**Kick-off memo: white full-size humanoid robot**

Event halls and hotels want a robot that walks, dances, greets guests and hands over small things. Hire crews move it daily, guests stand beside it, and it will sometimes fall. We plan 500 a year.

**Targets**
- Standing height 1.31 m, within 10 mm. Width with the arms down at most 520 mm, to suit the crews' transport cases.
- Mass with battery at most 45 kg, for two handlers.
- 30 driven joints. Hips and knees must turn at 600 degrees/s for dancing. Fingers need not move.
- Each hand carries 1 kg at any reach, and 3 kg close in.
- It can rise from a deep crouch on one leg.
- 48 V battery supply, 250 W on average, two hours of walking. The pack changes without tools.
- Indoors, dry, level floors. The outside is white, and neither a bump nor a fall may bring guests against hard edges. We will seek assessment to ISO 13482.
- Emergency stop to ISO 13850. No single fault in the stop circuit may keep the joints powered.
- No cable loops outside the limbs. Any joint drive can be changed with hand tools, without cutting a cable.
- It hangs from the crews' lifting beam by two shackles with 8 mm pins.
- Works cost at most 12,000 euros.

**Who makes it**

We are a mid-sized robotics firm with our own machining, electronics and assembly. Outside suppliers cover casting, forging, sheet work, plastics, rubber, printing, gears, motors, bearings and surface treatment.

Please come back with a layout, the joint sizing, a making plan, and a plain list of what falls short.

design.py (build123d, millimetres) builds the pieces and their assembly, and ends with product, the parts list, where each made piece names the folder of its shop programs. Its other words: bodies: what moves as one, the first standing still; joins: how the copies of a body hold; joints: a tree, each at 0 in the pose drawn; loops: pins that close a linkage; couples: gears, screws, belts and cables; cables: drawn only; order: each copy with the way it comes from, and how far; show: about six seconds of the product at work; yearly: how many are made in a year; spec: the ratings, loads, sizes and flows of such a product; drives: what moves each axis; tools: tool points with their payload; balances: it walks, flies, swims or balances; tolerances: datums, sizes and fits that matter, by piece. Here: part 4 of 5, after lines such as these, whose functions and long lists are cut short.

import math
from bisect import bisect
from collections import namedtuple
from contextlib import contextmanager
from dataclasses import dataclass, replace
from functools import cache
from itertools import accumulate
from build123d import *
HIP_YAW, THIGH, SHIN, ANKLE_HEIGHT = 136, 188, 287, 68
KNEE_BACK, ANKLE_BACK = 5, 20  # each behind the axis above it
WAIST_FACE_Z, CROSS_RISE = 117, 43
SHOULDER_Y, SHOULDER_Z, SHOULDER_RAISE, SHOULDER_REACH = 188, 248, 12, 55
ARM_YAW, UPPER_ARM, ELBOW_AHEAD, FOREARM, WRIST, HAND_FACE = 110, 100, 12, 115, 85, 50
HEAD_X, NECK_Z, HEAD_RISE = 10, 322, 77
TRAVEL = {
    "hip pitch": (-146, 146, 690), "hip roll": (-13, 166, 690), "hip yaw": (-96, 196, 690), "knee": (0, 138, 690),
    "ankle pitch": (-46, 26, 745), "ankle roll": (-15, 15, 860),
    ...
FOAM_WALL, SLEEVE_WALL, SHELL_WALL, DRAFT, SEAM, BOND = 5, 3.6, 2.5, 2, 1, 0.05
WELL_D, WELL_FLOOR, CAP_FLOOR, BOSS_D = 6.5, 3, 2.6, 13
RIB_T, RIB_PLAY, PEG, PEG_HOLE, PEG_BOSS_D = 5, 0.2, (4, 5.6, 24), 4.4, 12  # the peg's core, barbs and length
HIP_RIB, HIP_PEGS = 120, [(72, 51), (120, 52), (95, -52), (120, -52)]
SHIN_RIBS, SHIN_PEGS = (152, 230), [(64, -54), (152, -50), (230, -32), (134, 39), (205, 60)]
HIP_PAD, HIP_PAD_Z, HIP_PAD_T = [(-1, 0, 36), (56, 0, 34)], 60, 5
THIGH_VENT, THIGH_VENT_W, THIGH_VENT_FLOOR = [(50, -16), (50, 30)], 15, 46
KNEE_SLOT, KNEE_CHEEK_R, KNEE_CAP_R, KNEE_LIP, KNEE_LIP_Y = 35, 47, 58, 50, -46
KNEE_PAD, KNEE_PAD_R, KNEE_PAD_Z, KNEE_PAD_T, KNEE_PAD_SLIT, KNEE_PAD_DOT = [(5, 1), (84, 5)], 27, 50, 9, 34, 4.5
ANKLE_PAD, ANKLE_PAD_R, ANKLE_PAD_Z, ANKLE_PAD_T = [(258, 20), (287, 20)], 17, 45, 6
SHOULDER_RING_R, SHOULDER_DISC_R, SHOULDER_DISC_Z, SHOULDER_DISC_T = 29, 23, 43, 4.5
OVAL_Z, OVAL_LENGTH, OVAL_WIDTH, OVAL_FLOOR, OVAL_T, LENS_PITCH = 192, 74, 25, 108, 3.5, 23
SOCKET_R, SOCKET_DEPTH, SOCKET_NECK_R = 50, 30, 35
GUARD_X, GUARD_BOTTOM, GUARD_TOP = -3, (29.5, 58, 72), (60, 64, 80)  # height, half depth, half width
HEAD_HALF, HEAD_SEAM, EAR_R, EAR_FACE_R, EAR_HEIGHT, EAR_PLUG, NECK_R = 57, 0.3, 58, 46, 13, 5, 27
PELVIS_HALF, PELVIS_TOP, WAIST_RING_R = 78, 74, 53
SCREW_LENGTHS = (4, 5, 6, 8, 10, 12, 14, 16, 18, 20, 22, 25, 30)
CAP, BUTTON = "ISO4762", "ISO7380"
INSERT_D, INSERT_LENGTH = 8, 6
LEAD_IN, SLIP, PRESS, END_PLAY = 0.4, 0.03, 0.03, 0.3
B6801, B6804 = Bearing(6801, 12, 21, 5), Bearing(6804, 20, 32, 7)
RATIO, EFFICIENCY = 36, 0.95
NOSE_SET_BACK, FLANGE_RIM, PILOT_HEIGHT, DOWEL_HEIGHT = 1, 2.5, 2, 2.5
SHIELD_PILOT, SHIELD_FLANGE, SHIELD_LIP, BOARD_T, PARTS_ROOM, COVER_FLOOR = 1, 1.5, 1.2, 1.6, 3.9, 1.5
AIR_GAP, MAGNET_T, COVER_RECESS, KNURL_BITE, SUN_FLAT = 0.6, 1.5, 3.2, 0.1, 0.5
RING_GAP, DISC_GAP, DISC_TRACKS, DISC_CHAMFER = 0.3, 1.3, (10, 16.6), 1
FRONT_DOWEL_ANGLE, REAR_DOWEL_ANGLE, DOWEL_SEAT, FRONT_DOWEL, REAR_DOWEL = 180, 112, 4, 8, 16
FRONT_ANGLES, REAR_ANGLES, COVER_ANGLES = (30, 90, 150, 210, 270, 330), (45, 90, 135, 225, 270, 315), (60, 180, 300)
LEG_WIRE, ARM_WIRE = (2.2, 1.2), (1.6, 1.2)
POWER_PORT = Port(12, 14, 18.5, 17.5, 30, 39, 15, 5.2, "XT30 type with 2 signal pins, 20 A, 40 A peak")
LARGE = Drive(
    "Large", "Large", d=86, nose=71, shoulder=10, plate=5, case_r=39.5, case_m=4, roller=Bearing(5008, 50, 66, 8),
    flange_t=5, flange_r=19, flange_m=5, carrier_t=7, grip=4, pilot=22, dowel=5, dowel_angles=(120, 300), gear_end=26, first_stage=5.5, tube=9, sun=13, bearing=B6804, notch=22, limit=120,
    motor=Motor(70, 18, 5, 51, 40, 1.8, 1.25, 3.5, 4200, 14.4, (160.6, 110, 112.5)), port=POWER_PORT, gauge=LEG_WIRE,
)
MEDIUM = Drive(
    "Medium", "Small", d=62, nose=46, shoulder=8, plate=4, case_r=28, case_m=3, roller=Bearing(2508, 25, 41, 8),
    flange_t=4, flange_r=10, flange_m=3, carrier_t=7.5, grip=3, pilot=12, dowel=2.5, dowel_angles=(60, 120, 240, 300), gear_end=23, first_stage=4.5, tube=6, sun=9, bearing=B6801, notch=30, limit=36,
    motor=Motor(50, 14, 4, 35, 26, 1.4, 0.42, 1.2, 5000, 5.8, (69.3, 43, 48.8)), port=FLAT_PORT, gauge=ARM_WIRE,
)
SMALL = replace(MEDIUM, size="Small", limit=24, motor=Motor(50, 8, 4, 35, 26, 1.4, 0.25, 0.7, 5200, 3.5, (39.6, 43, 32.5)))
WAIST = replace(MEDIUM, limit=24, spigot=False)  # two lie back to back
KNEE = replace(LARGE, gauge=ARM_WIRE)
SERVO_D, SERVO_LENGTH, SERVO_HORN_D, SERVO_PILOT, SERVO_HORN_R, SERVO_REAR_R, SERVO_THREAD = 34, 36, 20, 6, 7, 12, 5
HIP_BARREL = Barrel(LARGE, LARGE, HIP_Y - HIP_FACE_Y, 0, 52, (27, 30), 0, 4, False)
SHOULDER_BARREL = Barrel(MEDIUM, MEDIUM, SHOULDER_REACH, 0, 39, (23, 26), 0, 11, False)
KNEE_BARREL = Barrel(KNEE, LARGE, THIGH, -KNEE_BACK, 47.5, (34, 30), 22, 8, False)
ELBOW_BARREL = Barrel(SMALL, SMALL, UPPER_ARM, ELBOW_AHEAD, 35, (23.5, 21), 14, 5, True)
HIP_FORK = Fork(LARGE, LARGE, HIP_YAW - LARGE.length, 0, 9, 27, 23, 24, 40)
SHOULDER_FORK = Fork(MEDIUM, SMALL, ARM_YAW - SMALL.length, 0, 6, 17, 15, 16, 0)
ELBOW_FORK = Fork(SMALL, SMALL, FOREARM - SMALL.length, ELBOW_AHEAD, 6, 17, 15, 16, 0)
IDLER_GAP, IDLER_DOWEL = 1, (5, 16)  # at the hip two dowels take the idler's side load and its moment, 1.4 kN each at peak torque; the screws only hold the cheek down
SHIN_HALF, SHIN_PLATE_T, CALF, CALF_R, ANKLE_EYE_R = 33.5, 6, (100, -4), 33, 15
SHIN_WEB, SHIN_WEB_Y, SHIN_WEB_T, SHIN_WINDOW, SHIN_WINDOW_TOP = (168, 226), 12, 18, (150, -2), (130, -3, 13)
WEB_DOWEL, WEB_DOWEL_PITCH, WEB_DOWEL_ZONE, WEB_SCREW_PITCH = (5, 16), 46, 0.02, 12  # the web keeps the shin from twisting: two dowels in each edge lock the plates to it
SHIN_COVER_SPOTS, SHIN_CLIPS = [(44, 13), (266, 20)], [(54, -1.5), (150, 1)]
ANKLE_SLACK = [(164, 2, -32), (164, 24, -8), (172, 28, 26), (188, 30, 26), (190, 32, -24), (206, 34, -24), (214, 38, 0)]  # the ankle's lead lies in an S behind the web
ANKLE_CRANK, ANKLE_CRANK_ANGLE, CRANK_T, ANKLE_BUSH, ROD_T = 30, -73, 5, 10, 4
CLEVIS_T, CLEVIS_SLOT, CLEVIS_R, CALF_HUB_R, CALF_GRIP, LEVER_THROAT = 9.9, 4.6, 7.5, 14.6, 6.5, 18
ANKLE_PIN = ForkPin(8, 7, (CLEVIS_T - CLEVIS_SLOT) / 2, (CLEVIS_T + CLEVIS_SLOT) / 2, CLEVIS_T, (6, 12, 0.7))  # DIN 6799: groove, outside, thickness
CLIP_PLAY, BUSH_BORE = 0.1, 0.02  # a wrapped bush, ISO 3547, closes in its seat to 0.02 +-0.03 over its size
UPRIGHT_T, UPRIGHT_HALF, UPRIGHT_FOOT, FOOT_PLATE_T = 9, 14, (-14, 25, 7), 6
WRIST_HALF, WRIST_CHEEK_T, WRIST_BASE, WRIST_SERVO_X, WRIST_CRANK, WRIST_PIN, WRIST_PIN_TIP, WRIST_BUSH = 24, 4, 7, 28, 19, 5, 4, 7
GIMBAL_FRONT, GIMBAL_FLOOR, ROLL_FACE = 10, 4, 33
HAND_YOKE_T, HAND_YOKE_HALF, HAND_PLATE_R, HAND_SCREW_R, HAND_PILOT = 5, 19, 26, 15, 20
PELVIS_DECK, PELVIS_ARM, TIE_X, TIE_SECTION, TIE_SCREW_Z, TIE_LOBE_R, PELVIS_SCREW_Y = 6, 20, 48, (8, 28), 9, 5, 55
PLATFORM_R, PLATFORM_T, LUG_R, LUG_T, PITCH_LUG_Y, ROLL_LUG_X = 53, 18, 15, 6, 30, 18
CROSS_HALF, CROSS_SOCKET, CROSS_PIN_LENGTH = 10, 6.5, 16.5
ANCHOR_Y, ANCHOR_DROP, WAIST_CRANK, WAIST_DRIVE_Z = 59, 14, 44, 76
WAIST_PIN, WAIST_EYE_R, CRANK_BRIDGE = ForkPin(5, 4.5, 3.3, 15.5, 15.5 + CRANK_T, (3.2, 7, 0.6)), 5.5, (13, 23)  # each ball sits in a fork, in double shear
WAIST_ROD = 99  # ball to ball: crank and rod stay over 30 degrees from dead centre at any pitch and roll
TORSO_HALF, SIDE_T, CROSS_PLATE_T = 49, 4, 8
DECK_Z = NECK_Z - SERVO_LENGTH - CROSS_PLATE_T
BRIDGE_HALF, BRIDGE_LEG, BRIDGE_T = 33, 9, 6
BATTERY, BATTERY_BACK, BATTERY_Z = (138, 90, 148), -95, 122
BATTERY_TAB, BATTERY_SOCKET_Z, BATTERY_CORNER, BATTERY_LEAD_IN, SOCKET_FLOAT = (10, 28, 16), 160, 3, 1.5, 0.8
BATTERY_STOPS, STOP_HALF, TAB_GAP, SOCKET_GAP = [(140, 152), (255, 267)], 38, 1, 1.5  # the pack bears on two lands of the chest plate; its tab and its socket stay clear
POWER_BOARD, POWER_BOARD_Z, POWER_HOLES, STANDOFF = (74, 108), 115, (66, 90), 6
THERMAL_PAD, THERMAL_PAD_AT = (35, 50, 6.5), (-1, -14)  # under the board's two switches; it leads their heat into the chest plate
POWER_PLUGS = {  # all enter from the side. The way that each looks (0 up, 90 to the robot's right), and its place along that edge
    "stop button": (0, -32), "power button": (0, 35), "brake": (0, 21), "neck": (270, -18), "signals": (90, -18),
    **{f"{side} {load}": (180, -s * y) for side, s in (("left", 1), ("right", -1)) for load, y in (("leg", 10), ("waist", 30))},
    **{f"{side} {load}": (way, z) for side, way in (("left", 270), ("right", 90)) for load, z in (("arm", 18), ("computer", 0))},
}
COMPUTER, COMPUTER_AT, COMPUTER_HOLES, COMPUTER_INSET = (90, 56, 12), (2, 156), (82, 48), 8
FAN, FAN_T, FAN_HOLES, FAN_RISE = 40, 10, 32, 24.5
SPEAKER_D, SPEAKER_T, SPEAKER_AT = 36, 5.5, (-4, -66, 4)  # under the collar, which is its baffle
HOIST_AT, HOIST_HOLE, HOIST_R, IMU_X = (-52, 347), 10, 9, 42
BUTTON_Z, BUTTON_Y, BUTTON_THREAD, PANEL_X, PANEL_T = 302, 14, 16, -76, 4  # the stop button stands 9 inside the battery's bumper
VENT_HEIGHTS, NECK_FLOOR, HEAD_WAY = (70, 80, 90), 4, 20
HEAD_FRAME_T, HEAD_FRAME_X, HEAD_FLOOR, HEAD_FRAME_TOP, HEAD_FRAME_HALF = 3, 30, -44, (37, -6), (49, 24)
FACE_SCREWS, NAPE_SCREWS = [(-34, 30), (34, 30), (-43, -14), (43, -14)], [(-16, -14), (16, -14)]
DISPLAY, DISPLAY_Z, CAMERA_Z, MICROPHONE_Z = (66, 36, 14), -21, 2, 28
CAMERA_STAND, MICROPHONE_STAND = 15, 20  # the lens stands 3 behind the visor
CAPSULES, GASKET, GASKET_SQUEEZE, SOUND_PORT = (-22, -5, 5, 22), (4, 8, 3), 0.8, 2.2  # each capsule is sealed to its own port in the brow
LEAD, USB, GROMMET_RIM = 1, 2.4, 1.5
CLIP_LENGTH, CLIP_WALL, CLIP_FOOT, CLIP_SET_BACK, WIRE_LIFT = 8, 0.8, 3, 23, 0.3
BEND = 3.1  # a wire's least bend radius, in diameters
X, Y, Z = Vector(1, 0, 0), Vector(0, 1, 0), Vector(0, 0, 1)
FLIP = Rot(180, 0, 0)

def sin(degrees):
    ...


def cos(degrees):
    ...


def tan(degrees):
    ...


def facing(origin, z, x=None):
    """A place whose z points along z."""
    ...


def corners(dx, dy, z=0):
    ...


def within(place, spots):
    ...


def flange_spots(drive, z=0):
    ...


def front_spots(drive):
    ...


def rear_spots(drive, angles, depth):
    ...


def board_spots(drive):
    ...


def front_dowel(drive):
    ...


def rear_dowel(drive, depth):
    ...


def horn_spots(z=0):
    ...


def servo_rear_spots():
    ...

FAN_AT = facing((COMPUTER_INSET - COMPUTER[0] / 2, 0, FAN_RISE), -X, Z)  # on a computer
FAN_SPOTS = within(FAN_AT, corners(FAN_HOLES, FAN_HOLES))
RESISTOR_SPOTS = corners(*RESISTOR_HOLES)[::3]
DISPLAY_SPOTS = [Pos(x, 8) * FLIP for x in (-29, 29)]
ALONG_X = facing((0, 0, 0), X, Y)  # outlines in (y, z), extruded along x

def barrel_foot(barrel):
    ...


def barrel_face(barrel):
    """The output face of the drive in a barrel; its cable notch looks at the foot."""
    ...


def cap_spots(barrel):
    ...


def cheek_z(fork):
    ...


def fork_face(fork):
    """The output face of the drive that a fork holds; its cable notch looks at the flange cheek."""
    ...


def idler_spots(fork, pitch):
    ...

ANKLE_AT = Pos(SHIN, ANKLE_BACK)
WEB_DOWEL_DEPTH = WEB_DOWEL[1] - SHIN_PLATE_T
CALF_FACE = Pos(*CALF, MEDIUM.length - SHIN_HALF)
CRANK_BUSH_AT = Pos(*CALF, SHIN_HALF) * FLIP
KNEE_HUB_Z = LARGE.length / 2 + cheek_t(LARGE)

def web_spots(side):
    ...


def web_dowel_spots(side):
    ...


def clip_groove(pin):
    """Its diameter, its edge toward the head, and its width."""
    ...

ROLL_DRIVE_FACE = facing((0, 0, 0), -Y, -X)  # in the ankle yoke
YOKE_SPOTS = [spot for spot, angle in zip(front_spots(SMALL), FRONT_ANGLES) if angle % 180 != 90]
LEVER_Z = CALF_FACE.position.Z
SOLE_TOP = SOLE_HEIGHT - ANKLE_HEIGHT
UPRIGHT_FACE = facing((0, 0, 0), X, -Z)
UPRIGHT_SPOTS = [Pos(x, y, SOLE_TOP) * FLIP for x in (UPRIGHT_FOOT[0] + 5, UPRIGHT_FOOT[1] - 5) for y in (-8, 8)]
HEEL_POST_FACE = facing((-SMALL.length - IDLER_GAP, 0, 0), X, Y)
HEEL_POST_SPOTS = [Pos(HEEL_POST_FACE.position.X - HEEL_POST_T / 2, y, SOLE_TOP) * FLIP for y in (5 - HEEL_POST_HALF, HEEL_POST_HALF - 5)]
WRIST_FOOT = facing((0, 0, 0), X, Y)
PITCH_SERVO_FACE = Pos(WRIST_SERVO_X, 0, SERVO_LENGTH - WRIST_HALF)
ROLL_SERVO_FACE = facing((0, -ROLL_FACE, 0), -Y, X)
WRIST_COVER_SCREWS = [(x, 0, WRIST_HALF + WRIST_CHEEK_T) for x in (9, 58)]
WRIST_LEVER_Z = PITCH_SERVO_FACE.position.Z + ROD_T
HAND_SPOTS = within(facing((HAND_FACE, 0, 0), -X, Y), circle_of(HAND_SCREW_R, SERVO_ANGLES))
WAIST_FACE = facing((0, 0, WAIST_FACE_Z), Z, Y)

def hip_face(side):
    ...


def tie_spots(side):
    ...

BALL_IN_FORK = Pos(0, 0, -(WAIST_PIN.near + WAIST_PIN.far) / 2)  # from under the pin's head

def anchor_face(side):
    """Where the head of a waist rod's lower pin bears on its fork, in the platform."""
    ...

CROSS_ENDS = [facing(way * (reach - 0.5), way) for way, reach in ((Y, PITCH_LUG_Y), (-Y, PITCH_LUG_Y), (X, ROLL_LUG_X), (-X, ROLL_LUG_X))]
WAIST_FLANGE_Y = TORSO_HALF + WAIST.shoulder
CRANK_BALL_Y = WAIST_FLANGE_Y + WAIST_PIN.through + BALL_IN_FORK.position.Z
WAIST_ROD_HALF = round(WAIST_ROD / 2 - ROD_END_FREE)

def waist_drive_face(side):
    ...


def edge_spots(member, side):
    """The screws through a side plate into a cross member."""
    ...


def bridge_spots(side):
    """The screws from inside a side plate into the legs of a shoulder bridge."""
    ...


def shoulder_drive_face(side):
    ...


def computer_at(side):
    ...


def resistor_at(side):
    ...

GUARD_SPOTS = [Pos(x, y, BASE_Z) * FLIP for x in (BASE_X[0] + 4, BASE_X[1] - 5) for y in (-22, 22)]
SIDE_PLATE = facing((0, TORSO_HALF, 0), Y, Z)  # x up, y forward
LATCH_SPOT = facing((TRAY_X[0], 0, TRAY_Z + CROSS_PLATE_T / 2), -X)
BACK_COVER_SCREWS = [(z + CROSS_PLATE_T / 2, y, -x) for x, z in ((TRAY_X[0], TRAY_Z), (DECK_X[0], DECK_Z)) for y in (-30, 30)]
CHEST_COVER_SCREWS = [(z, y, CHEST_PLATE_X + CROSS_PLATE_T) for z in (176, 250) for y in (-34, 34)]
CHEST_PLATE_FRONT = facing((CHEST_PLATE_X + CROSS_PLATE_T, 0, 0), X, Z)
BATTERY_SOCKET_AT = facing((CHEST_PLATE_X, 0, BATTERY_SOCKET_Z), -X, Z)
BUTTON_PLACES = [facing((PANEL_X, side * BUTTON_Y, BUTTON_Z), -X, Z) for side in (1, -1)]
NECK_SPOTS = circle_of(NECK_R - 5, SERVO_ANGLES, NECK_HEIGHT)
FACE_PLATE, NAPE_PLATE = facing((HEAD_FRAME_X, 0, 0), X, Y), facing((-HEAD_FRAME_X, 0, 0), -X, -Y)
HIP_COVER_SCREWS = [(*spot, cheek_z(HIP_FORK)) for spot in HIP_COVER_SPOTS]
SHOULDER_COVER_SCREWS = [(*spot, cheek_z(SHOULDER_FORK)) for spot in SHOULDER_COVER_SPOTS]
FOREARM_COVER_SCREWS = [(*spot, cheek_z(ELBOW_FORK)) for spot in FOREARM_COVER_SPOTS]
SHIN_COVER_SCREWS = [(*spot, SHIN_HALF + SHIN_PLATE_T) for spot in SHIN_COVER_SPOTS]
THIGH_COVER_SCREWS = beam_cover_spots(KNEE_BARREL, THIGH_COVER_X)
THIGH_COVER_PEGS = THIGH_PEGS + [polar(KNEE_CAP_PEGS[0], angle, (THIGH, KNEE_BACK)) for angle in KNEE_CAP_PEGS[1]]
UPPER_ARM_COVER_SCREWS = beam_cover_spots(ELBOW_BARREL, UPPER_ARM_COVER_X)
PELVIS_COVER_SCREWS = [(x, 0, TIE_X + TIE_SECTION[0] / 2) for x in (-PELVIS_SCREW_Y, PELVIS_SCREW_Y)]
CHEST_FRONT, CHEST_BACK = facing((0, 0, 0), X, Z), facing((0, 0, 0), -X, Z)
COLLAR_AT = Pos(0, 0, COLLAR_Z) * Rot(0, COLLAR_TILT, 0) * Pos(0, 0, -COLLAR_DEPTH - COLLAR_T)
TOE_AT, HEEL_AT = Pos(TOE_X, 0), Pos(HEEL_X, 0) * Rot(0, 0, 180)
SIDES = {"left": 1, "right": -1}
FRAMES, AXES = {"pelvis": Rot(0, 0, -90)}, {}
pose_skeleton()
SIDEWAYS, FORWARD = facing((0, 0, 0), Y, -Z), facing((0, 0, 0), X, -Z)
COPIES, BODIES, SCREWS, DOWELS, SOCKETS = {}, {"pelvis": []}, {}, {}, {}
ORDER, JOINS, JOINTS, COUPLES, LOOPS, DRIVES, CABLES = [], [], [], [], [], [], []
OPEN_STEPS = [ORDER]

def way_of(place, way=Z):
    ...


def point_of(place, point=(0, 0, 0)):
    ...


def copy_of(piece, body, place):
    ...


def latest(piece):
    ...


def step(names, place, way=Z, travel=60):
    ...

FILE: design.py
def fit(piece, body, place, way=Z, travel=60, to=None, by=None):
    """Puts one copy in its place, coming from way in its own frame, and joins it to another."""
    name = copy_of(piece, body, place)
    step([name], place, way, travel)
    if to:
        JOINS.append([name, to, by])
    return name


@contextmanager
def aside(name, place, way=Z, travel=80):
    """What is fitted within is built as a group, which then comes from way."""
    OPEN_STEPS.append([])
    yield
    steps = OPEN_STEPS.pop()
    OPEN_STEPS[-1].append({"group": name, "steps": steps})
    step([f"@{name}"], place, way, travel)


def screws(body, spots, m, grip, thread, standard=CAP, travel=None):
    """The longest stock screws that pass through grip and no more than thread beyond each spot. All go in with removable threadlocker."""
    length = max(n for n in SCREW_LENGTHS if n <= grip + thread + 0.01)
    piece = f"{'Cap' if standard == CAP else 'Button'} screw M{m}x{length}"
    SCREWS[piece] = (standard, m, length)
    step([copy_of(piece, body, spot * Pos(0, 0, grip)) for spot in spots], spots[0], Z, travel or length + 6)


def dowel(d, length, body, place, into):
    DOWELS[f"Dowel {d}x{length}"] = (d, length)
    fit(f"Dowel {d}x{length}", body, place, Z, 20, into, "press")


def cover_screws(body, spots, screw="Cover screw"):
    step([copy_of(screw, body, spot) for spot in spots], spots[0], Z, 14)


def flange_screws(drive, body, face, grip=None, standard=CAP, travel=None):
    screws(body, within(face, flange_spots(drive)), drive.flange_m, grip or drive.grip, drive.flange_t + drive.carrier_t, standard, travel)


def nose_screws(drive, body, face, spots=None, grip=None):
    screws(body, within(face, spots or front_spots(drive)), drive.case_m, grip or drive.plate, drive.thread - 1.5)


def back_screws(drive, body, face, grip, standard=CAP):
    screws(body, within(face, rear_spots(drive, REAR_ANGLES, drive.case_end)), drive.case_m, grip + drive.length - drive.case_end, drive.thread - 1, standard)


def ball_bearing(bearing, place, way, housing, shaft=None):
    """housing: (body, copy); shaft: a body. Gives the inner ring."""
    outer = copy_of(f"Bearing {bearing.code} outer ring", housing[0], place)
    inner = copy_of(f"Bearing {bearing.code} inner ring", shaft, place)
    step([outer, inner], place, way, 25)
    JOINS.append([outer, housing[1], "press"])
    return inner


def hinge(name, on, moves, place, **more):
    JOINTS.append({"name": name, "type": "hinge", "on": on, "moves": moves, "at": point_of(place), "axis": way_of(place), **more})


def rate(axis, by, rated, peak, **more):
    DRIVES.append({"joint": axis, "by": by, "rated": rated, "peak": peak, "speed": TRAVEL[AXES[axis].kind][2], "brake": False, **more})


def build_drive(joint, drive, case, output, face, flange_face, axis=None, motors=1, by_back=False, **more):
    """One joint module: face places its housing on the body case, flange_face its flange on the body output."""
    size, family, rotor = drive.size, drive.family, f"{joint} rotor"
    board_top = face * Pos(0, 0, -drive.board_at - BOARD_T) * FLIP
    housing = fit(f"{size} drive housing", case, face)
    rollers = [copy_of(f"{family} crossed roller outer ring", case, face), copy_of(f"{family} crossed roller inner ring", output, flange_face)]
    step(rollers, face, -Z)
    with aside(f"{joint} flange", face, Z, 70):
        flange = fit(f"{family} output flange", output, flange_face)
        tube = fit(f"{size} cable tube", output, flange_face, -Z, 10, flange, "glue")
    gears = [copy_of(f"{family} ring gear", case, face), copy_of(f"{family} planet carrier", output, flange_face), copy_of(f"{size} sun shaft", rotor, face)]
    step(gears, face, -Z, 70)
    fit(f"{family} lock ring", case, face, -Z, 40)
    stator = [copy_of(f"{size} stator", case, face), copy_of(f"{size} windings", case, face)]
    step(stator, face, -Z)
    with aside(f"{joint} rotor set", face, -Z, 50):
        shaft = fit(f"{size} rotor shaft", rotor, face)
        magnets = fit(f"{size} magnet rotor", rotor, face, -Z, 30, shaft, "glue")
        races = [ball_bearing(drive.bearing, face * Pos(0, 0, -drive.bearing_start - k * drive.bearing.width), -Z, (rotor, shaft), case) for k in (1, 2)]
        shield = fit(f"{size} end shield", case, face, -Z, 30)
    fit(f"{family} rotor encoder ring", rotor, face * Pos(0, 0, -drive.board_at), -Z, 15, gears[2], "glue")
    fit(f"{family} output encoder ring", output, face * Pos(0, 0, RING_GAP - drive.board_at), -Z, 15, tube, "glue")
    board = fit(f"{family} drive board", case, face * Pos(0, 0, -drive.board_at) * FLIP, Z, 15, stator[1], "solder")
    screws(case, within(face, board_spots(drive)), 2, BOARD_T, SHIELD_PILOT + SHIELD_FLANGE)
    socket = fit(f"{family} drive socket", case, board_top, Z, 10, board, "solder")
    fit(f"{'Knee' if drive is KNEE else family} lead clamp", case, board_top, Z, 10, board, "press")
    fit(f"{family if drive.spigot else 'Flat'} drive cover", case, face * Pos(0, 0, -drive.length), -Z, 20)
    screws(case, within(face, rear_spots(drive, COVER_ANGLES, drive.case_end)), drive.cover_m, drive.length - drive.case_end - COVER_RECESS, drive.thread - 1.5)
    spot, length = (rear_dowel(drive, drive.case_end), REAR_DOWEL) if by_back else (front_dowel(drive), FRONT_DOWEL)
    dowel(drive.case_m, length, case, face * spot * Pos(0, 0, -DOWEL_SEAT), housing)
    SOCKETS[joint] = (family, case, board_top, socket)
    JOINS.extend([a, b, "press"] for a, b in [(rollers[0], housing), (rollers[1], flange), (rollers[1], gears[1]), (gears[0], housing)])
    JOINS.extend([a, b, "glue"] for a, b in [(stator[0], housing), (gears[2], shaft), *((race, shield) for race in races)])
    hinge(rotor, case, rotor, face)
    along = Vector(way_of(face)).dot(Vector(next(j["axis"] for j in JOINTS if j["name"] == joint)))
    COUPLES.append({"follows": rotor, "drive": joint, "ratio": math.copysign(RATIO, along), "between": [gears[2], gears[1]], "unit": True})
    torque = motors * RATIO * EFFICIENCY
    rate(axis or joint, [stator[0], magnets], round(drive.motor.rated * torque), min(round(drive.motor.peak * torque), motors * drive.limit), **more)


def plug_in(name):
    """The plug at the end of a lead, once that lead has been laid."""
    family, body, place, socket = SOCKETS[name]
    fit(f"{family} drive plug", body, place, X, 15, socket, "press")


def build_servo(axis, case, output, face, horn_face):
    names = [copy_of("Servo case", case, face), copy_of("Servo output", output, horn_face)]
    step(names, face, Z, 45)
    rate(axis, names, 2.2, 5)


def fit_halves(body, halves, screw, pegs):
    """Two halves (piece, place, screw spots), each screwed to the frame inside; the second closes on the pegs that stand in the first."""
    covers, names = [], []
    for piece, place, spots in halves:
        if covers and pegs:
            names = [copy_of("Seam peg", body, peg) for peg in pegs]
            step(names, place, Z, PEG[2])
        covers.append(fit(piece, body, place, Z, 70))
        cover_screws(body, spots, screw)
    JOINS.extend([peg, cover, "press"] for peg in names for cover in covers)
    return covers


def fit_covers(name, body, frame, spots, kinds=("left", "right"), screw="Cover screw", pegs=()):
    """Two mirrored halves."""
    places = zip(kinds, (frame, frame * FLIP), (1, -1))
    halves = [(f"{name} {kind}", place, [frame * facing((x, y, side * z), Z * side) for x, y, z in spots]) for kind, place, side in places]
    return fit_halves(body, halves, screw, [frame * Pos(*peg) for peg in pegs])


# ---------------------------------------------------------------- harness
# A drive's lead is soldered to its board and comes out through its flange; the plug passes edgewise through the next link's pilot bore.
# A drive in a barrel is plugged in while it still stands 12 mm proud. The braided sleeving isn't drawn
CLIPS = {LEG_WIRE: "Wide cable clip", ARM_WIRE: "Narrow cable clip"}


def lying_on(z, gauge):
    return z + WIRE_LIFT + gauge[0] / 2


def run(body, frame, points, across=Y, off=Vector()):
    """A stretch of harness on one body: its corners, and the way its wires lie side by side. With off, the corners lie on a face that looks that way."""
    return [(body, (frame * Pos(*p[:3])).position, Vector(way_of(frame, p[3] if len(p) > 3 else across)), Vector(way_of(frame, off))) for p in points]


def wire(d, finish, route, shift=0):
    """Lays one wire along a route, with arcs in its corners."""
    points, last = [], route[0][2]
    for _, point, across, off in route:
        last = across if across.dot(last) >= 0 else -across
        points.append(point + last * shift + off * d / 2)
    ways = [(b - a).normalized() for a, b in zip(points, points[1:])]
    through = [(route[0][0], points[0], ways[0])]
    for (body, *_), point, before, after in zip(route[1:], points[1:], ways, ways[1:]):
        back = BEND * d * tan(before.get_angle(after) / 2)
        through += [(body, point - before * back, before), (body, point + after * back, after)] if back > d / 2 else [(body, point, (before + after).normalized())]
    through.append((route[-1][0], points[-1], ways[-1]))
    CABLES.append({"d": d, "finish": finish, "through": [[body, [round(v, 2) for v in p], [round(v, 3) for v in way]] for body, p, way in through]})


def harness(gauge, route):
    """48 V, return and the CAN pair, side by side."""
    core, pair = gauge
    for d, finish, side in ((core, "red plastic", 1), (pair, "grey plastic", 0), (core, "black plastic", -1)):
        wire(d, finish, route, side * (core + pair) / 2)


def twin(route):
    for finish, side in (("red plastic", 1), ("black plastic", -1)):
        wire(LEAD, finish, route, side * LEAD / 2)


def plug_z(drive):
    return -drive.board_at - BOARD_T - drive.port.high / 2


def into_socket(drive, body, face, standoff=2):
    """The last of a harness: in through the cover's notch to its plug."""
    return run(body, face, [(drive.d / 2 + standoff, 0, plug_z(drive)), (drive.port.end, 0, plug_z(drive))])


def through_tube(drive, body, face, x=0):
    """The first of a harness: from the board's pads through the lead clamp into the cable tube, where its loose wires twist with the joint."""
    z = COVER_FLOOR - drive.length
    return run(body, face, [(drive.port.pads, 0, z), (x, 0, z), (x, 0, z + drive.tube + 4)], off=Z)


def out_of_tube(body, face):
    return run(body, face, [(0, 0, -8)])


def across_barrel(barrel, body, frame):
    drive = barrel.drive
    x, z = -max(drive.d / 2 + barrel.base.tube - 3.5, drive.port.end + BEND * barrel.base.gauge[0] + 0.3), drive.length / 2 + plug_z(drive)
    return out_of_tube(body, frame * barrel_foot(barrel)) + run(body, frame, [(x, barrel.offset, 0), (x, barrel.offset / 4, z), (-drive.port.end, 0, z)])


def fork_notch(fork):
    return fork.drop + fork.axial.length + plug_z(fork.axial), fork.offset


def fork_clip(fork):
    """On the flange cheek, where the harness is held between the joint's twist and the next plug."""
    return facing((0, 0, cheek_z(fork)), Z, Vector(fork_notch(fork))) * Pos(fork.drop - CLIP_SET_BACK, 0)


def down_fork(fork, gauge, body, frame):
    over, bend, (x, y) = lying_on(cheek_z(fork), gauge), BEND * gauge[0], fork_notch(fork)
    hook, held = max(over, fork.axial.d / 2 + bend - 1.7), fork_clip(fork).position.X + CLIP_LENGTH / 2 + 1.5
    points = [(s, y * s / x, z) for s, z in ((0, over), (held, over), (x - 1.4 * bend, hook), (x, hook), (x, fork.axial.port.end))]
    return out_of_tube(body, frame * Pos(0, 0, fork.cross.length / 2)) + run(body, frame, points)


# ---------------------------------------------------------------- limbs
def build_barrel(piece, barrel, axis, frame, flange_face):
    """A barrel on the flange before it, and the drive that it holds."""
    body, moves = AXES[axis].on, AXES[axis].moves
    name = fit(piece, body, frame, X, 30)
    flange_screws(barrel.base, body, frame * barrel_foot(barrel), barrel.grip, travel=barrel.reach + barrel.r + 20)
    face = frame * barrel_face(barrel)
    with aside(f"{axis} drive", face, -Z):
        build_drive(axis, barrel.drive, body, moves, face, flange_face)
        plug_in(axis)
    nose_screws(barrel.drive, body, face)
    return name, face


def fit_cap(piece, barrel, body, frame):
    fit(piece, body, frame * ALONG_X, Z, 50)
    cover_screws(body, within(frame, cap_spots(barrel)))


def build_fork(piece, fork, axis, frame, flange_face, spigot_body):
    """A fork with the drive that it holds, then its idler cheek."""
    body, moves, face = AXES[axis].on, AXES[axis].moves, frame * fork_face(fork)
    spigot = latest(f"{fork.cross.family} drive cover")
    with aside(f"{axis} drive", frame, Z, 90):
        build_drive(axis, fork.axial, body, moves, face, flange_face, by_back=True)
        name = fit(f"{piece} fork", body, frame, -X, 20)
        for spot in within(frame, idler_spots(fork, fork.dowel_pitch)):
            dowel(*IDLER_DOWEL, body, spot * Pos(0, 0, -IDLER_DOWEL[1] / 2), name)
        back_screws(fork.axial, body, face, fork.base)
    flange_screws(fork.cross, body, frame * Pos(0, 0, fork.cross.length / 2))
    plug_in(axis)
    fit(CLIPS[fork.cross.gauge], body, frame * fork_clip(fork), Z, 10, name, "glue")
    inner = -fork.cross.length / 2 - IDLER_GAP
    with aside(f"{body} idler", frame, -Z, 30):
        cheek = fit(f"{piece} idler cheek", body, frame)
        race = ball_bearing(fork.cross.bearing, frame * Pos(0, 0, inner - fork.cross.bearing.width), Z, (body, cheek), spigot_body)
    JOINS.append([race, spigot, "glue"])
    screws(body, within(frame, idler_spots(fork, fork.idler_pitch)), fork.axial.case_m, cheek_z(fork) + inner, fork.axial.thread - 1.5, BUTTON)
    return name, face


def build_link(piece, pin, name, on, far, crank, lever, crank_at, lever_at):
    """A bushed link from a crank's pin to a lever's; both places lie on the faces that the pins are pressed into."""
    place = facing(crank_at.position, way_of(crank_at), lever_at.position - crank_at.position) * Pos(0, 0, END_PLAY)
    with aside(f"{name} set", place, Z, 15):
        bar = fit(f"{piece} link", name, place)
        for end in (crank_at, lever_at):
            fit(f"{piece} bush", name, end * Pos(0, 0, END_PLAY), Z, 10, bar, "press")
    for body, end, holder in ((on, crank_at, crank), (far, lever_at, lever)):
        fit(pin, body, end * Pos(0, 0, ROD_T + 2 * END_PLAY), Z, 15, holder, "press")
    hinge(name, on, name, crank_at)
    LOOPS.append({"between": [name, far], "at": point_of(lever_at), "axis": way_of(lever_at)})


def pin_fork(piece, clip, pin, body, head, fork):
    _, z, width = clip_groove(pin)
    fit(piece, body, head, Z, pin.through + 10, fork, "press")
    fit(clip, body, head * Pos(0, 0, z - width + CLIP_PLAY / 2) * Rot(0, 0, 180), -X, 15)


def build_ankle_link(name, on, far, crank, lever, crank_at, lever_at):
    """The link goes into both forks from the front; the places lie on the forks' inner faces."""
    lift = Pos(0, 0, (CLEVIS_T - ROD_T) / 2)
    place = facing(crank_at.position, way_of(crank_at), lever_at.position - crank_at.position) * lift
    with aside(f"{name} set", place, -Y, 25):
        bar = fit("Ankle link", name, place)
        for end in (crank_at, lever_at):
            fit("Ankle bush", name, end * lift, Z, 10, bar, "press")
    for body, end, holder in ((on, crank_at, crank), (far, lever_at, lever)):
        pin_fork("Ankle pin", "E-clip", ANKLE_PIN, body, end * Pos(0, 0, CLEVIS_T), holder)
    hinge(name, on, name, crank_at * lift)
    LOOPS.append({"between": [name, far], "at": point_of(lever_at * lift), "axis": way_of(lever_at)})


def hip_frame(side):
    return FRAMES[f"{side} hip"] * facing((0, 0, 0), X, Y * SIDES[side])


def shoulder_frame(side):
    out = Vector(0, SIDES[side] * cos(SHOULDER_RAISE), sin(SHOULDER_RAISE))
    return FRAMES[f"{side} shoulder"] * facing((0, 0, 0), X, out)


def build_foot(side):
    foot = f"{side} foot"
    top = FRAMES[foot] * Pos(0, 0, SOLE_TOP)
    with aside(f"{side} shoe", top, -Z, 50):
        plate = fit("Foot plate", foot, top)
        fit("Sole", foot, top * FLIP, Z, 20, plate, "glue")
        fit("Toe bumper", foot, top * TOE_AT, Z, 20, plate, "glue")
        fit("Heel bumper", foot, top * HEEL_AT, Z, 20, plate, "glue")
    screws(foot, within(FRAMES[foot], UPRIGHT_SPOTS + HEEL_POST_SPOTS), 4, FOOT_PLATE_T - 2.5, UPRIGHT_FOOT[2], BUTTON, 30)


def build_shin(side, knee_face):
    thigh, shin, ankle, foot, crank = (f"{side} {name}" for name in ("thigh", "shin", "ankle", "foot", "calf crank"))
    frame, yoke_at = FRAMES[shin] * SIDEWAYS, FRAMES[ankle] * SIDEWAYS
    calf_face, roll_face = frame * CALF_FACE, yoke_at * ROLL_DRIVE_FACE
    crank_at = calf_face * Rot(0, 0, ANKLE_CRANK_ANGLE + AXES[f"{side} ankle pitch"].angle)
    hinge(crank, shin, crank, calf_face)
    spigot = latest("Large drive cover")
    with aside(f"{side} lower leg", frame, -Z, 90):
        build_drive(crank, MEDIUM, shin, crank, calf_face, crank_at, f"{side} ankle pitch", by_back=True)
        lever = fit("Calf crank", crank, crank_at, Z, 15)
        flange_screws(MEDIUM, crank, crank_at, CALF_GRIP)
        with aside(f"{side} shin idler plate", frame, -Z, 20):
            plate = fit("Shin idler plate", shin, frame)
            JOINS.append([ball_bearing(B6804, frame * Pos(0, 0, -SHIN_HALF - B6804.width), Z, (shin, plate), thigh), spigot, "glue"])
            fit("Pivot bush", shin, frame * ANKLE_AT * Pos(0, 0, -SHIN_HALF), Z, 15, plate, "press")
            fit(CLIPS[ARM_WIRE], shin, frame * Pos(*SHIN_CLIPS[1], -SHIN_HALF), Z, 10, plate, "glue")
        back_screws(MEDIUM, shin, calf_face, SHIN_PLATE_T, BUTTON)
        with aside(f"{side} shin web", frame, Z, 20):
            web = fit("Shin web", shin, frame)
            for spot in within(frame, web_dowel_spots(1) + web_dowel_spots(-1)):
                dowel(*WEB_DOWEL, shin, spot * Pos(0, 0, -WEB_DOWEL_DEPTH), web)
        screws(shin, within(frame, web_spots(-1)), 4, SHIN_PLATE_T, 8, BUTTON)
        with aside(f"{side} ankle and foot", frame, Z, 12):
            build_drive(f"{side} ankle roll", SMALL, ankle, foot, roll_face, FRAMES[foot] * UPRIGHT_FACE)
            yoke = fit("Ankle yoke", ankle, yoke_at, -Y, 20)
            nose_screws(SMALL, ankle, roll_face, YOKE_SPOTS)
            fit("Foot upright", foot, FRAMES[foot], X, 40)
            flange_screws(SMALL, foot, FRAMES[foot] * UPRIGHT_FACE, SMALL.grip + 2)
            heel_at = FRAMES[foot] * HEEL_POST_FACE
            with aside(f"{side} heel post", heel_at, -Z, 20):
                post = fit("Heel post", foot, heel_at)
                JOINS.append([ball_bearing(B6801, heel_at * Pos(0, 0, -B6801.width), Z, (foot, post), ankle), latest("Small drive cover"), "glue"])
        lever_pin = yoke_at * Rot(0, 0, ANKLE_CRANK_ANGLE) * Pos(ANKLE_CRANK, 0, LEVER_Z)
        build_ankle_link(f"{side} ankle rod", crank, ankle, lever, yoke, crank_at * Pos(ANKLE_CRANK, 0), lever_pin)
    with aside(f"{side} shin drive plate", frame, Z, 30):
        plate = fit("Shin drive plate", shin, frame)
        fit("Pivot bush", shin, frame * ANKLE_AT * Pos(0, 0, SHIN_HALF) * FLIP, Z, 15, plate, "press")
        fit("Crank bush", shin, frame * CRANK_BUSH_AT, Z, 15, plate, "press")
        fit(CLIPS[ARM_WIRE], shin, frame * Pos(*SHIN_CLIPS[0], SHIN_HALF + SHIN_PLATE_T), Z, 10, plate, "glue")
    flange_screws(LARGE, shin, frame * Pos(0, 0, LARGE.length / 2))
    screws(shin, within(frame, web_spots(1)), 4, SHIN_PLATE_T, 8, BUTTON)
    plug_in(crank)
    plug_in(f"{side} ankle roll")
    covers = fit_covers("Shin cover", shin, frame, SHIN_COVER_SCREWS, screw="Wide cover screw", pegs=SHIN_PEGS)
    for cover, way in zip(covers, (1, -1)):
        start, end = KNEE_PAD[::way]
        fit("Knee pad", shin, frame * facing((*start, way * KNEE_PAD_Z), Z * way, Vector(end) - Vector(start)), Z, 15, cover, "glue")
        fit("Ankle pad", shin, frame * facing((*ANKLE_PAD[0], way * ANKLE_PAD_Z), Z * way, X), Z, 15, cover, "glue")
    build_foot(side)
    over, level, socket_x = lying_on(KNEE_HUB_Z, ARM_WIRE), CALF_FACE.position.Z + plug_z(MEDIUM), CALF[0] + MEDIUM.port.end
    outer, inner = lying_on(SHIN_HALF + SHIN_PLATE_T, ARM_WIRE), lying_on(-SHIN_HALF, ARM_WIRE)
    held = [[(x + dx, y, z) for dx in (-CLIP_LENGTH, CLIP_LENGTH)] for (x, y), z in zip(SHIN_CLIPS, (outer, inner))]
    down = [(0, 0, over), (HIP_FORK.hub + 2, 0, over), *held[0], (SHIN_WINDOW[0] - 10, CALF[1], outer), (SHIN_WINDOW[0] - 10, CALF[1], level), (socket_x, CALF[1], level)]
    harness(ARM_WIRE, through_tube(KNEE, thigh, knee_face) + out_of_tube(shin, frame * Pos(0, 0, LARGE.length / 2)) + run(shin, frame, down))
    behind = [(socket_x, CALF[1] + 4.6, level), (CALF[0] + 34, CALF[1] + 5, level), *held[1], *ANKLE_SLACK]
    harness(ARM_WIRE, run(shin, frame, behind) + into_socket(SMALL, ankle, roll_face, 10))

def build_leg(side):
    hip, fork, thigh, shin = (f"{side} {name}" for name in ("hip", "hip fork", "thigh", "shin"))
    barrel_at, fork_at, thigh_at = hip_frame(side), FRAMES[fork] * FORWARD, FRAMES[thigh] * SIDEWAYS
    knee_at, flange = thigh_at * Pos(THIGH, KNEE_BACK), Pos(0, 0, LARGE.length / 2)
    _, roll_face = build_barrel("Hip barrel", HIP_BARREL, f"{side} hip roll", barrel_at, fork_at * flange)
    fit_cap("Hip cap", HIP_BARREL, hip, barrel_at)
    _, yaw_face = build_fork("Hip", HIP_FORK, f"{side} hip yaw", fork_at, knee_at * barrel_foot(KNEE_BARREL), hip)
    halves = [(f"Hip {half} cover {side}", place, [place * Pos(*spot) for spot in HIP_COVER_SCREWS]) for half, place in (("front", fork_at), ("rear", fork_at * FLIP))]
    pegs = [fork_at * Pos(x, SIDES[side] * y) for x, y in HIP_PEGS]
    for cover, (_, place, _) in zip(fit_halves(fork, halves, "Wide cover screw", pegs), halves):
        fit("Hip pad", fork, place * Pos(0, 0, HIP_PAD_Z), Z, 15, cover, "glue")
    _, knee_face = build_barrel("Thigh frame", KNEE_BARREL, f"{side} knee", knee_at, FRAMES[shin] * SIDEWAYS * flange)
    for cover, way in zip(fit_covers("Thigh cover", thigh, thigh_at, THIGH_COVER_SCREWS, screw="Wide cover screw", pegs=THIGH_COVER_PEGS), (1, -1)):
        fit("Cover plug", thigh, thigh_at * facing((*THIGH_COVER_SCREWS[1][:2], way * (KNEE_SLOT - 2)), -Z * way), -Z, 10, cover, "press")
        fit("Thigh vent", thigh, thigh_at * facing((*THIGH_VENT[0], way * THIGH_VENT_FLOOR), Z * way, Y), Z, 20, cover, "glue")
    build_shin(side, knee_face)
    harness(LEG_WIRE, through_tube(LARGE, "pelvis", FRAMES["pelvis"] * hip_face(SIDES[side])) + across_barrel(HIP_BARREL, hip, barrel_at))
    harness(LEG_WIRE, through_tube(LARGE, hip, roll_face) + down_fork(HIP_FORK, LEG_WIRE, fork, fork_at))
    harness(LEG_WIRE, through_tube(LARGE, fork, yaw_face) + across_barrel(KNEE_BARREL, thigh, knee_at))


def build_wrist(side, twist_face):
    forearm, wrist, gimbal, hand, crank = (f"{side} {name}" for name in ("forearm", "wrist", "gimbal", "hand", "wrist crank"))
    frame, gimbal_at, hand_at = (FRAMES[body] * SIDEWAYS for body in (wrist, gimbal, hand))
    pitch_face, roll_face = frame * PITCH_SERVO_FACE, gimbal_at * ROLL_SERVO_FACE
    crank_at = pitch_face * Rot(0, 0, 90 + AXES[f"{side} wrist pitch"].angle)
    pivots = [frame * facing((WRIST, 0, way * WRIST_HALF), Z * way) for way in (1, -1)]
    fork = fit("Wrist fork", wrist, frame, X, 20)
    flange_screws(SMALL, wrist, frame * WRIST_FOOT, WRIST_BASE)
    for pivot in pivots:
        fit("Wrist bush", wrist, pivot, Z, 10, fork, "press")
    hinge(crank, wrist, crank, pitch_face)
    with aside(f"{side} wrist works", frame, Y, 70):
        block = fit("Wrist gimbal", gimbal, gimbal_at)
        build_servo(f"{side} wrist roll", gimbal, hand, roll_face, hand_at * ROLL_SERVO_FACE)
        screws(gimbal, within(roll_face, servo_rear_spots()), 2.5, GIMBAL_FLOOR, SERVO_THREAD - 1, BUTTON)
        build_servo(f"{side} wrist pitch", wrist, crank, pitch_face, crank_at)
        lever = fit("Wrist crank", crank, crank_at, Z, 15)
        screws(crank, within(crank_at, horn_spots()), 2.5, 2, SERVO_THREAD - 1, BUTTON)
        build_link("Wrist", "Wrist pin", f"{side} wrist rod", crank, gimbal, lever, block, crank_at * Pos(WRIST_CRANK, 0, ROD_T), gimbal_at * Pos(0, WRIST_CRANK, WRIST_LEVER_Z))
    screws(wrist, within(pitch_face, servo_rear_spots()), 2.5, WRIST_CHEEK_T, SERVO_THREAD - 1, BUTTON)
    for pivot in pivots:
        fit("Wrist pin", gimbal, pivot * Pos(0, 0, WRIST_CHEEK_T + END_PLAY), Z, 15, block, "press")
    fit_covers("Wrist cover", wrist, frame, WRIST_COVER_SCREWS, ("half", "half"))
    with aside(f"{side} hand set", hand_at, -Y, 60):
        palm = fit(f"Hand {side}", hand, hand_at * Pos(HAND_FACE, 0) * (Pos() if side == "left" else FLIP))
        fit("Hand core", hand, hand_at * Pos(HAND_FACE, 0) * ALONG_X, -Z, 50, palm, "glue")
        fit("Hand yoke", hand, hand_at, -X, 15)
        screws(hand, within(hand_at, HAND_SPOTS), 3, HAND_YOKE_T - 2, 5, BUTTON)
    screws(hand, within(hand_at * ROLL_SERVO_FACE, horn_spots()), 2.5, 2, SERVO_THREAD - 1, BUTTON)
    r = SERVO_D / 2
    harness(ARM_WIRE, through_tube(SMALL, forearm, twist_face) + run(wrist, frame, [(-8, 0, 0), (WRIST_SERVO_X - r, 0, 0)], Z))
    onward = run(wrist, frame, [(WRIST_SERVO_X + r, 0, -6), (WRIST_SERVO_X + r + 7, 0, -6), (WRIST - 22, 18, -3)], Z)
    harness(ARM_WIRE, onward + run(gimbal, gimbal_at, [(0, 18, 0), (0, SERVO_LENGTH - ROLL_FACE, 0)], Z))


def build_arm(side):
    shoulder, fork, upper, forearm, wrist = (f"{side} {name}" for name in ("shoulder", "shoulder fork", "upper arm", "forearm", "wrist"))
    barrel_at, fork_at, upper_at, fore_at = shoulder_frame(side), FRAMES[fork] * FORWARD, FRAMES[upper] * SIDEWAYS, FRAMES[forearm] * SIDEWAYS
    elbow_at = upper_at * Pos(UPPER_ARM, -ELBOW_AHEAD)
    _, roll_face = build_barrel("Shoulder barrel", SHOULDER_BARREL, f"{side} shoulder roll", barrel_at, fork_at * Pos(0, 0, MEDIUM.length / 2))
    fit_cap("Shoulder cap", SHOULDER_BARREL, shoulder, barrel_at)
    _, yaw_face = build_fork("Shoulder", SHOULDER_FORK, f"{side} arm yaw", fork_at, elbow_at * barrel_foot(ELBOW_BARREL), shoulder)
    for cover, way in zip(fit_covers("Shoulder cover", fork, fork_at, SHOULDER_COVER_SCREWS, ("half", "half")), (1, -1)):
        for piece in ("Shoulder ring", "Shoulder disc"):
            fit(piece, fork, fork_at * facing((0, 0, way * SHOULDER_DISC_Z), Z * way, X), Z, 15, cover, "glue")
    _, elbow_face = build_barrel("Upper arm frame", ELBOW_BARREL, f"{side} elbow", elbow_at, fore_at * Pos(0, 0, SMALL.length / 2))
    fit_covers("Upper arm cover", upper, upper_at, UPPER_ARM_COVER_SCREWS)
    _, twist_face = build_fork("Elbow", ELBOW_FORK, f"{side} forearm twist", fore_at, FRAMES[wrist] * SIDEWAYS * WRIST_FOOT, upper)
    fit_covers("Forearm cover", forearm, fore_at, FOREARM_COVER_SCREWS)
    build_wrist(side, twist_face)
    harness(ARM_WIRE, through_tube(MEDIUM, "torso", FRAMES["torso"] * shoulder_drive_face(SIDES[side])) + across_barrel(SHOULDER_BARREL, shoulder, barrel_at))
    harness(ARM_WIRE, through_tube(MEDIUM, shoulder, roll_face) + down_fork(SHOULDER_FORK, ARM_WIRE, fork, fork_at))
    harness(ARM_WIRE, through_tube(SMALL, fork, yaw_face) + across_barrel(ELBOW_BARREL, upper, elbow_at))
    harness(ARM_WIRE, through_tube(SMALL, upper, elbow_face) + down_fork(ELBOW_FORK, ARM_WIRE, forearm, fore_at))


# ---------------------------------------------------------------- trunk
def build_pelvis():
    frame = FRAMES["pelvis"]
    yaw_face = frame * WAIST_FACE
    fit("Pelvis frame", "pelvis", frame)
    with aside("waist yaw drive", frame, Z, 20):
        build_drive("waist yaw", LARGE, "pelvis", "waist", yaw_face, FRAMES["waist"], by_back=True)
    back_screws(LARGE, "pelvis", yaw_face, PELVIS_DECK)
    for side, s in SIDES.items():
        face = frame * hip_face(s)
        with aside(f"{side} hip pitch drive", face):
            build_drive(f"{side} hip pitch", LARGE, "pelvis", f"{side} hip", face, hip_frame(side) * barrel_foot(HIP_BARREL))
        ORDER[-1] = {"put": ORDER[-1]["put"], "path": [way_of(face, -Z * (LARGE.shoulder + DOWEL_HEIGHT + 0.5)), way_of(frame, -Z * 110)]}
        nose_screws(LARGE, "pelvis", face)
        plug_in(f"{side} hip pitch")
    plug_in("waist yaw")
    for way in (1, -1):
        fit("Pelvis tie", "pelvis", frame * Pos(way * TIE_X, 0), X * way, 20)
    for s in (1, -1):
        screws("pelvis", within(frame, tie_spots(s)), 4, LARGE.plate, 9)
    fit("Waist sleeve", "pelvis", yaw_face * Pos(0, 0, PELVIS_TOP + SEAM - WAIST_FACE_Z))
    nose_screws(LARGE, "pelvis", yaw_face, front_spots(LARGE)[::2], SHELL_WALL)
    for way in (1, -1):
        cover = frame * facing((0, 0, 0), X * way, Y * way)
        fit("Pelvis cover", "pelvis", cover, Z, 70)
        screws("pelvis", [cover * Pos(*spot) for spot in PELVIS_COVER_SCREWS], 3, WELL_FLOOR, 6, BUTTON)


def cross_bearings(ends, body, lug):
    """Two bushes in a pair of lugs, and the pins through them into the cross."""
    for end in within(FRAMES["cross"], ends):
        fit("Pivot bush", body, end * Pos(0, 0, 0.5 + LUG_T), Z, 15, lug, "press")
        tip = end * Pos(0, 0, -CROSS_SOCKET)
        fit("Cross pin", "cross", tip, Z, 20)
        screws("cross", [tip], 4, CROSS_PIN_LENGTH, 5.5, BUTTON)


def waist_crank_at(side):
    """The place of a waist crank, turned so that its rod reaches the anchor."""
    anchor = (FRAMES["torso"].inverse() * FRAMES["waist"] * anchor_face(side) * BALL_IN_FORK).position
    dx, dz = anchor.X, anchor.Z - WAIST_DRIVE_Z
    span, rod = math.hypot(dx, dz), math.sqrt(WAIST_ROD**2 - (side * CRANK_BALL_Y - anchor.Y) ** 2)
    angle = math.degrees(math.atan2(dz, dx) - math.acos((WAIST_CRANK**2 + span**2 - rod**2) / (2 * WAIST_CRANK * span)))
    return FRAMES["torso"] * facing((0, side * WAIST_FLANGE_Y, WAIST_DRIVE_Z), Y * side, Vector(cos(angle), 0, sin(angle)))


def build_torso_side(side):
    s, frame, crank = SIDES[side], FRAMES["torso"], f"{side} waist crank"
    waist_face, pitch_face = frame * waist_drive_face(s), frame * shoulder_drive_face(s)
    fit("Torso side plate", "torso", frame * Pos(0, min(s, 0) * (2 * TORSO_HALF + SIDE_T)) * SIDE_PLATE)
    hinge(crank, "torso", crank, waist_face)
    with aside(f"{side} waist drive", waist_face, -Z, 20):
        axis, other = ("waist pitch", "waist roll")[::s]
        build_drive(crank, WAIST, "torso", crank, waist_face, waist_crank_at(s), axis, motors=2, **{"with": other})
    nose_screws(WAIST, "torso", waist_face)
    plug_in(crank)
    lever = fit("Waist crank", crank, waist_crank_at(s), Z, 15)
    flange_screws(WAIST, crank, waist_crank_at(s), standard=BUTTON)
    with aside(f"{side} shoulder pitch drive", frame, Y * s, 20):
        build_drive(f"{side} shoulder pitch", MEDIUM, "torso", f"{side} shoulder", pitch_face, shoulder_frame(side) * barrel_foot(SHOULDER_BARREL), by_back=True)
        fit("Shoulder bridge", "torso", pitch_face, -Z, 20)
        back_screws(MEDIUM, "torso", pitch_face, BRIDGE_T)
    screws("torso", within(frame, bridge_spots(s)), 4, SIDE_T, 8, BUTTON)
    plug_in(f"{side} shoulder pitch")
    fit("Computer", "torso", frame * computer_at(s), Z, 10)
    screws("torso", within(frame * computer_at(s), corners(*COMPUTER_HOLES)), 3, 4, SIDE_T, BUTTON)
    fit("Fan", "torso", frame * computer_at(s) * FAN_AT, Z, 15)
    screws("torso", within(frame * computer_at(s), FAN_SPOTS), 3, FAN_T, 6, BUTTON)
    if side == "right":
        fit("Braking resistor", "torso", frame * resistor_at(s), Z, 10)
        screws("torso", within(frame * resistor_at(s), RESISTOR_SPOTS), 3, 2.5, 5.5, BUTTON)
    return lever


BOARD_FRONT = CHEST_PLATE_FRONT * Pos(POWER_BOARD_Z, 0, STANDOFF + BOARD_T)


def board_edge(plug):
    """Where a plug crosses the power board's edge; x looks outward."""
    way, along = POWER_PLUGS[plug]
    return (Pos(along, sin(way) * POWER_BOARD[1] / 2) if way % 180 else Pos(cos(way) * POWER_BOARD[0] / 2, along)) * Rot(0, 0, way)


def leg_socket(side):
    return board_edge(f"{side} leg") * Pos(-POWER_PORT.mouth - 1, 0)


def build_chest_plate():
    front, socket = FRAMES["torso"] * CHEST_PLATE_FRONT, FRAMES["torso"] * BATTERY_SOCKET_AT
    pair = [Pos(0, y) for y in (-18, 18)]
    plate = fit("Chest plate", "torso", front)
    fit("Battery socket", "torso", socket, Z, 15)
    cover_screws("torso", within(socket, pair), "Wide cover screw")
    fit("Depth camera", "torso", front * Pos(OVAL_Z, 0), Z, 15)
    screws("torso", within(front * Pos(OVAL_Z, 0), pair), 3, 3, 5, BUTTON)
    posts = within(front * Pos(POWER_BOARD_Z, 0), corners(*POWER_HOLES))
    step([copy_of("Standoff", "torso", post) for post in posts], front, Z, 15)
    fit("Thermal pad", "torso", front * Pos(POWER_BOARD_Z, 0) * Pos(*THERMAL_PAD_AT), Z, 15, plate, "glue")
    board = fit("Power board", "torso", front * Pos(POWER_BOARD_Z, 0, STANDOFF), Z, 15)
    screws("torso", [post * Pos(0, 0, STANDOFF) for post in posts], 3, BOARD_T, 4.5, BUTTON)
    for side in SIDES:
        place = FRAMES["torso"] * BOARD_FRONT * leg_socket(side)
        SOCKETS[f"{side} leg"] = ("Large", "torso", place, fit("Large drive socket", "torso", place, Z, 10, board, "solder"))


def build_deck():
    frame = FRAMES["torso"]
    top, servo = frame * Pos(0, 0, DECK_Z + CROSS_PLATE_T), frame * Pos(HEAD_X, 0, NECK_Z)
    fit("Neck deck", "torso", frame)
    for piece, place in zip(("Stop button", "Power button"), within(frame, BUTTON_PLACES)):
        fit(piece, "torso", place, Z, 30)
        fit("Button nut", "torso", place * Pos(0, 0, -PANEL_T) * FLIP, Z, 25)
    build_servo("head yaw", "torso", "head", servo, FRAMES["head"])
    screws("torso", within(servo, servo_rear_spots()), 2.5, CROSS_PLATE_T, SERVO_THREAD - 1)
    fit("Inertial sensor", "torso", top * Pos(IMU_X, 0), Z, 15)
    screws("torso", [top * Pos(IMU_X, y) for y in (-15, 15)], 3, 3, 5, BUTTON)


def build_torso():
    frame = FRAMES["torso"]
    platform = fit("Waist platform", "waist", FRAMES["waist"], Z, 20)
    flange_screws(LARGE, "waist", FRAMES["waist"], 2 * LARGE.grip)
    cross = fit("Waist cross", "cross", FRAMES["cross"], Z, 40)
    fit("Cross grommet", "cross", FRAMES["cross"] * Pos(0, 0, CROSS_HALF + GROMMET_RIM) * FLIP, -Z, 30, cross, "press")
    cross_bearings(CROSS_ENDS[:2], "waist", platform)
    with aside("torso frame", frame, Z, 60):
        cranks = {"left": build_torso_side("left")}
        base = fit("Torso base", "torso", frame, -Z, 20)
        fit("Battery tray", "torso", frame, -Y, 20)
        with aside("chest electronics", frame, X, 30):
            build_chest_plate()
        with aside("deck and neck servo", frame, Z, 30):
            build_deck()
        members = ("base", "tray", "chest", "deck")
        screws("torso", [frame * spot for member in members for spot in edge_spots(member, 1)], 4, SIDE_T, 8, BUTTON, 110)
        with aside("right torso side", frame, -Y, 60):
            cranks["right"] = build_torso_side("right")
        screws("torso", [frame * spot for member in members for spot in edge_spots(member, -1)], 4, SIDE_T, 8, BUTTON, 110)
        fit("Waist guard", "torso", frame * Pos(0, 0, GUARD_TOP[0]) * FLIP, Z, 90)
        screws("torso", within(frame, GUARD_SPOTS), 3, SHELL_WALL, 6, BUTTON)
    cross_bearings(CROSS_ENDS[2:], "torso", base)
    for side, s in SIDES.items():
        plug_in(f"{side} leg")
        crank, rod = f"{side} waist crank", f"{side} waist rod"
        seats = [(crank, waist_crank_at(s) * Pos(WAIST_CRANK, 0, WAIST_PIN.through), cranks[side]), ("waist", FRAMES["waist"] * anchor_face(s), platform)]
        top, foot = ((place * BALL_IN_FORK).position for _, place, _ in seats)
        with aside(f"{rod} set", FRAMES["waist"]):
            fit("Waist rod", rod, facing((top + foot) / 2, top - foot))
            for (body, place, _), here, there in zip(seats, (top, foot), (foot, top)):
                along, bolt = (there - here).normalized(), Vector(way_of(place))
                eye = facing(here, bolt - along * bolt.dot(along), along)
                with aside(f"{rod} end at {body}", eye, -X, 15):
                    step([copy_of("Rod end", rod, eye), copy_of("Rod end ball", body, place * BALL_IN_FORK)], eye)
                    fit("Lock nut", rod, facing((top + foot) / 2 - along * WAIST_ROD_HALF, -along), -Z, 15)
        up = Vector(way_of(FRAMES["waist"], X)).cross(Vector(way_of(frame, Y))).normalized()  # along both forks' slots
        ORDER[-1] = {"put": ORDER[-1]["put"], "path": [list(up * 10), list((top - foot).normalized() * 6), way_of(frame, -X * 50)]}
        for body, place, fork in seats:
            pin_fork("Waist pin", "Small E-clip", WAIST_PIN, body, place, fork)
        JOINTS.append({"name": rod, "type": "ball", "on": crank, "moves": rod, "at": list(top), "axis": list((foot - top).normalized())})
        LOOPS.append({"between": [rod, "waist"], "type": "ball", "at": list(foot), "axis": way_of(seats[1][1])})


def build_head():
    frame = FRAMES["head"]
    centre = frame * Pos(0, 0, HEAD_RISE)
    face, nape, front = centre * FACE_PLATE, centre * NAPE_PLATE, centre * facing((0, 0, 0), X, Y)
    fit("Neck", "head", frame, Z, 40)
    screws("head", within(frame, horn_spots()), 2.5, NECK_FLOOR, SERVO_THREAD - 1, BUTTON)
    fit("Head frame", "head", centre, Z, 20)
    fit("Head grommet", "head", centre * Pos(0, 0, HEAD_FLOOR + HEAD_FRAME_T), Z, 15, latest("Head frame"), "press")
    screws("head", within(frame, NECK_SPOTS), 3, HEAD_FRAME_T, 6, BUTTON)
    fit("Face display", "head", face * Pos(0, DISPLAY_Z), Z, 15)
    screws("head", within(face * Pos(0, DISPLAY_Z), DISPLAY_SPOTS), 3, HEAD_FRAME_T, 5.5, BUTTON)
    for piece, kind, z, holes, stand in (("Face camera", "Camera", CAMERA_Z, 5, CAMERA_STAND), ("Microphone array", "Microphone", MICROPHONE_Z, 0, MICROPHONE_STAND)):
        posts = [face * Pos(x, z + holes) for x in (-12, 12)]
        step([copy_of(f"{kind} standoff", "head", post) for post in posts], face, Z, 15)
        fit(piece, "head", face * Pos(0, z, stand), Z, 20)
        screws("head", [post * Pos(0, 0, stand) for post in posts], 3, 3, 3, BUTTON)
    for x in CAPSULES:
        fit("Capsule gasket", "head", face * Pos(x, MICROPHONE_Z, MICROPHONE_STAND + 3), Z, 10, latest("Microphone array"), "glue")
    shell = fit("Head front shell", "head", front * Pos(0, 0, HEAD_SEAM / 2), Z, 80)
    step([copy_of("Tapping screw", "head", face * Pos(*spot, -HEAD_FRAME_T) * FLIP) for spot in FACE_SCREWS], face, -Z, 15)
    fit("Visor", "head", front * Pos(0, 0, HEAD_SEAM / 2 + 2 * BOND), Z, 40, shell, "glue")
    fit("Head rear shell", "head", centre * facing((-HEAD_SEAM / 2, 0, 0), -X, -Y))
    ORDER[-1] = {"put": ORDER[-1]["put"], "path": [way_of(centre, way) for way in (-X * 10, (Z - X) * 30, -X * 50)]}  # over the hoisting ears and the nape
    screws("head", [nape * Pos(*spot) for spot in NAPE_SCREWS], 3, SHELL_WALL, 4, BUTTON)
    for s in (1, -1):
        fit("Ear", "head", centre * facing((0, s * HEAD_HALF, 0), Y * s), Z, 20, shell, "glue")


def dress_torso():
    frame = FRAMES["torso"]
    front, back = frame * CHEST_FRONT, frame * CHEST_BACK
    posts = [front * Pos(*spot) * FLIP for spot in CHEST_COVER_SCREWS]
    for face in within(frame, map(shoulder_drive_face, SIDES.values())):
        fit("Shoulder socket", "torso", face * Pos(0, 0, -SOCKET_DEPTH))
        nose_screws(MEDIUM, "torso", face, front_spots(MEDIUM)[::2], SHELL_WALL)
    with aside("chest cover set", front, Z, 130):
        cover = fit("Chest cover", "torso", front)
        for post in posts:
            fit("Threaded insert", "torso", post, Z, 10, cover, "glue")
        fit("Chest window", "torso", front * Pos(0, 0, OVAL_FLOOR), Z, 15, cover, "glue")
    screws("torso", posts, 3, CROSS_PLATE_T, INSERT_LENGTH - 1)
    with aside("collar set", frame * COLLAR_AT, Z, 40):
        collar = fit("Collar", "torso", frame * COLLAR_AT, to=cover, by="glue")
        fit("Speaker", "torso", frame * COLLAR_AT * Pos(*SPEAKER_AT), -Z, 15, collar, "glue")
    fit("Back cover", "torso", back, Z, 120)
    cover_screws("torso", [back * Pos(*spot) for spot in BACK_COVER_SCREWS], "Wide cover screw")
    with aside("battery set", frame, -X, 150):
        pack = fit("Battery", "torso", frame)
        fit("Battery bumper", "torso", back * Pos(BATTERY_Z, 0, -BATTERY_BACK), Z, 20, pack, "glue")
    fit("Battery thumb screw", "torso", frame * LATCH_SPOT * Pos(0, 0, TAB_GAP + BATTERY_TAB[0]), Z, 30)


def from_board(plug, high, *points, start=-7, out=8):
    """From a plug of the power board out over its edge, and on through the torso."""
    edge = FRAMES["torso"] * BOARD_FRONT * board_edge(plug)
    return run("torso", edge, [(start, 0, high), (out, 0, high)]) + run("torso", FRAMES["torso"], points)
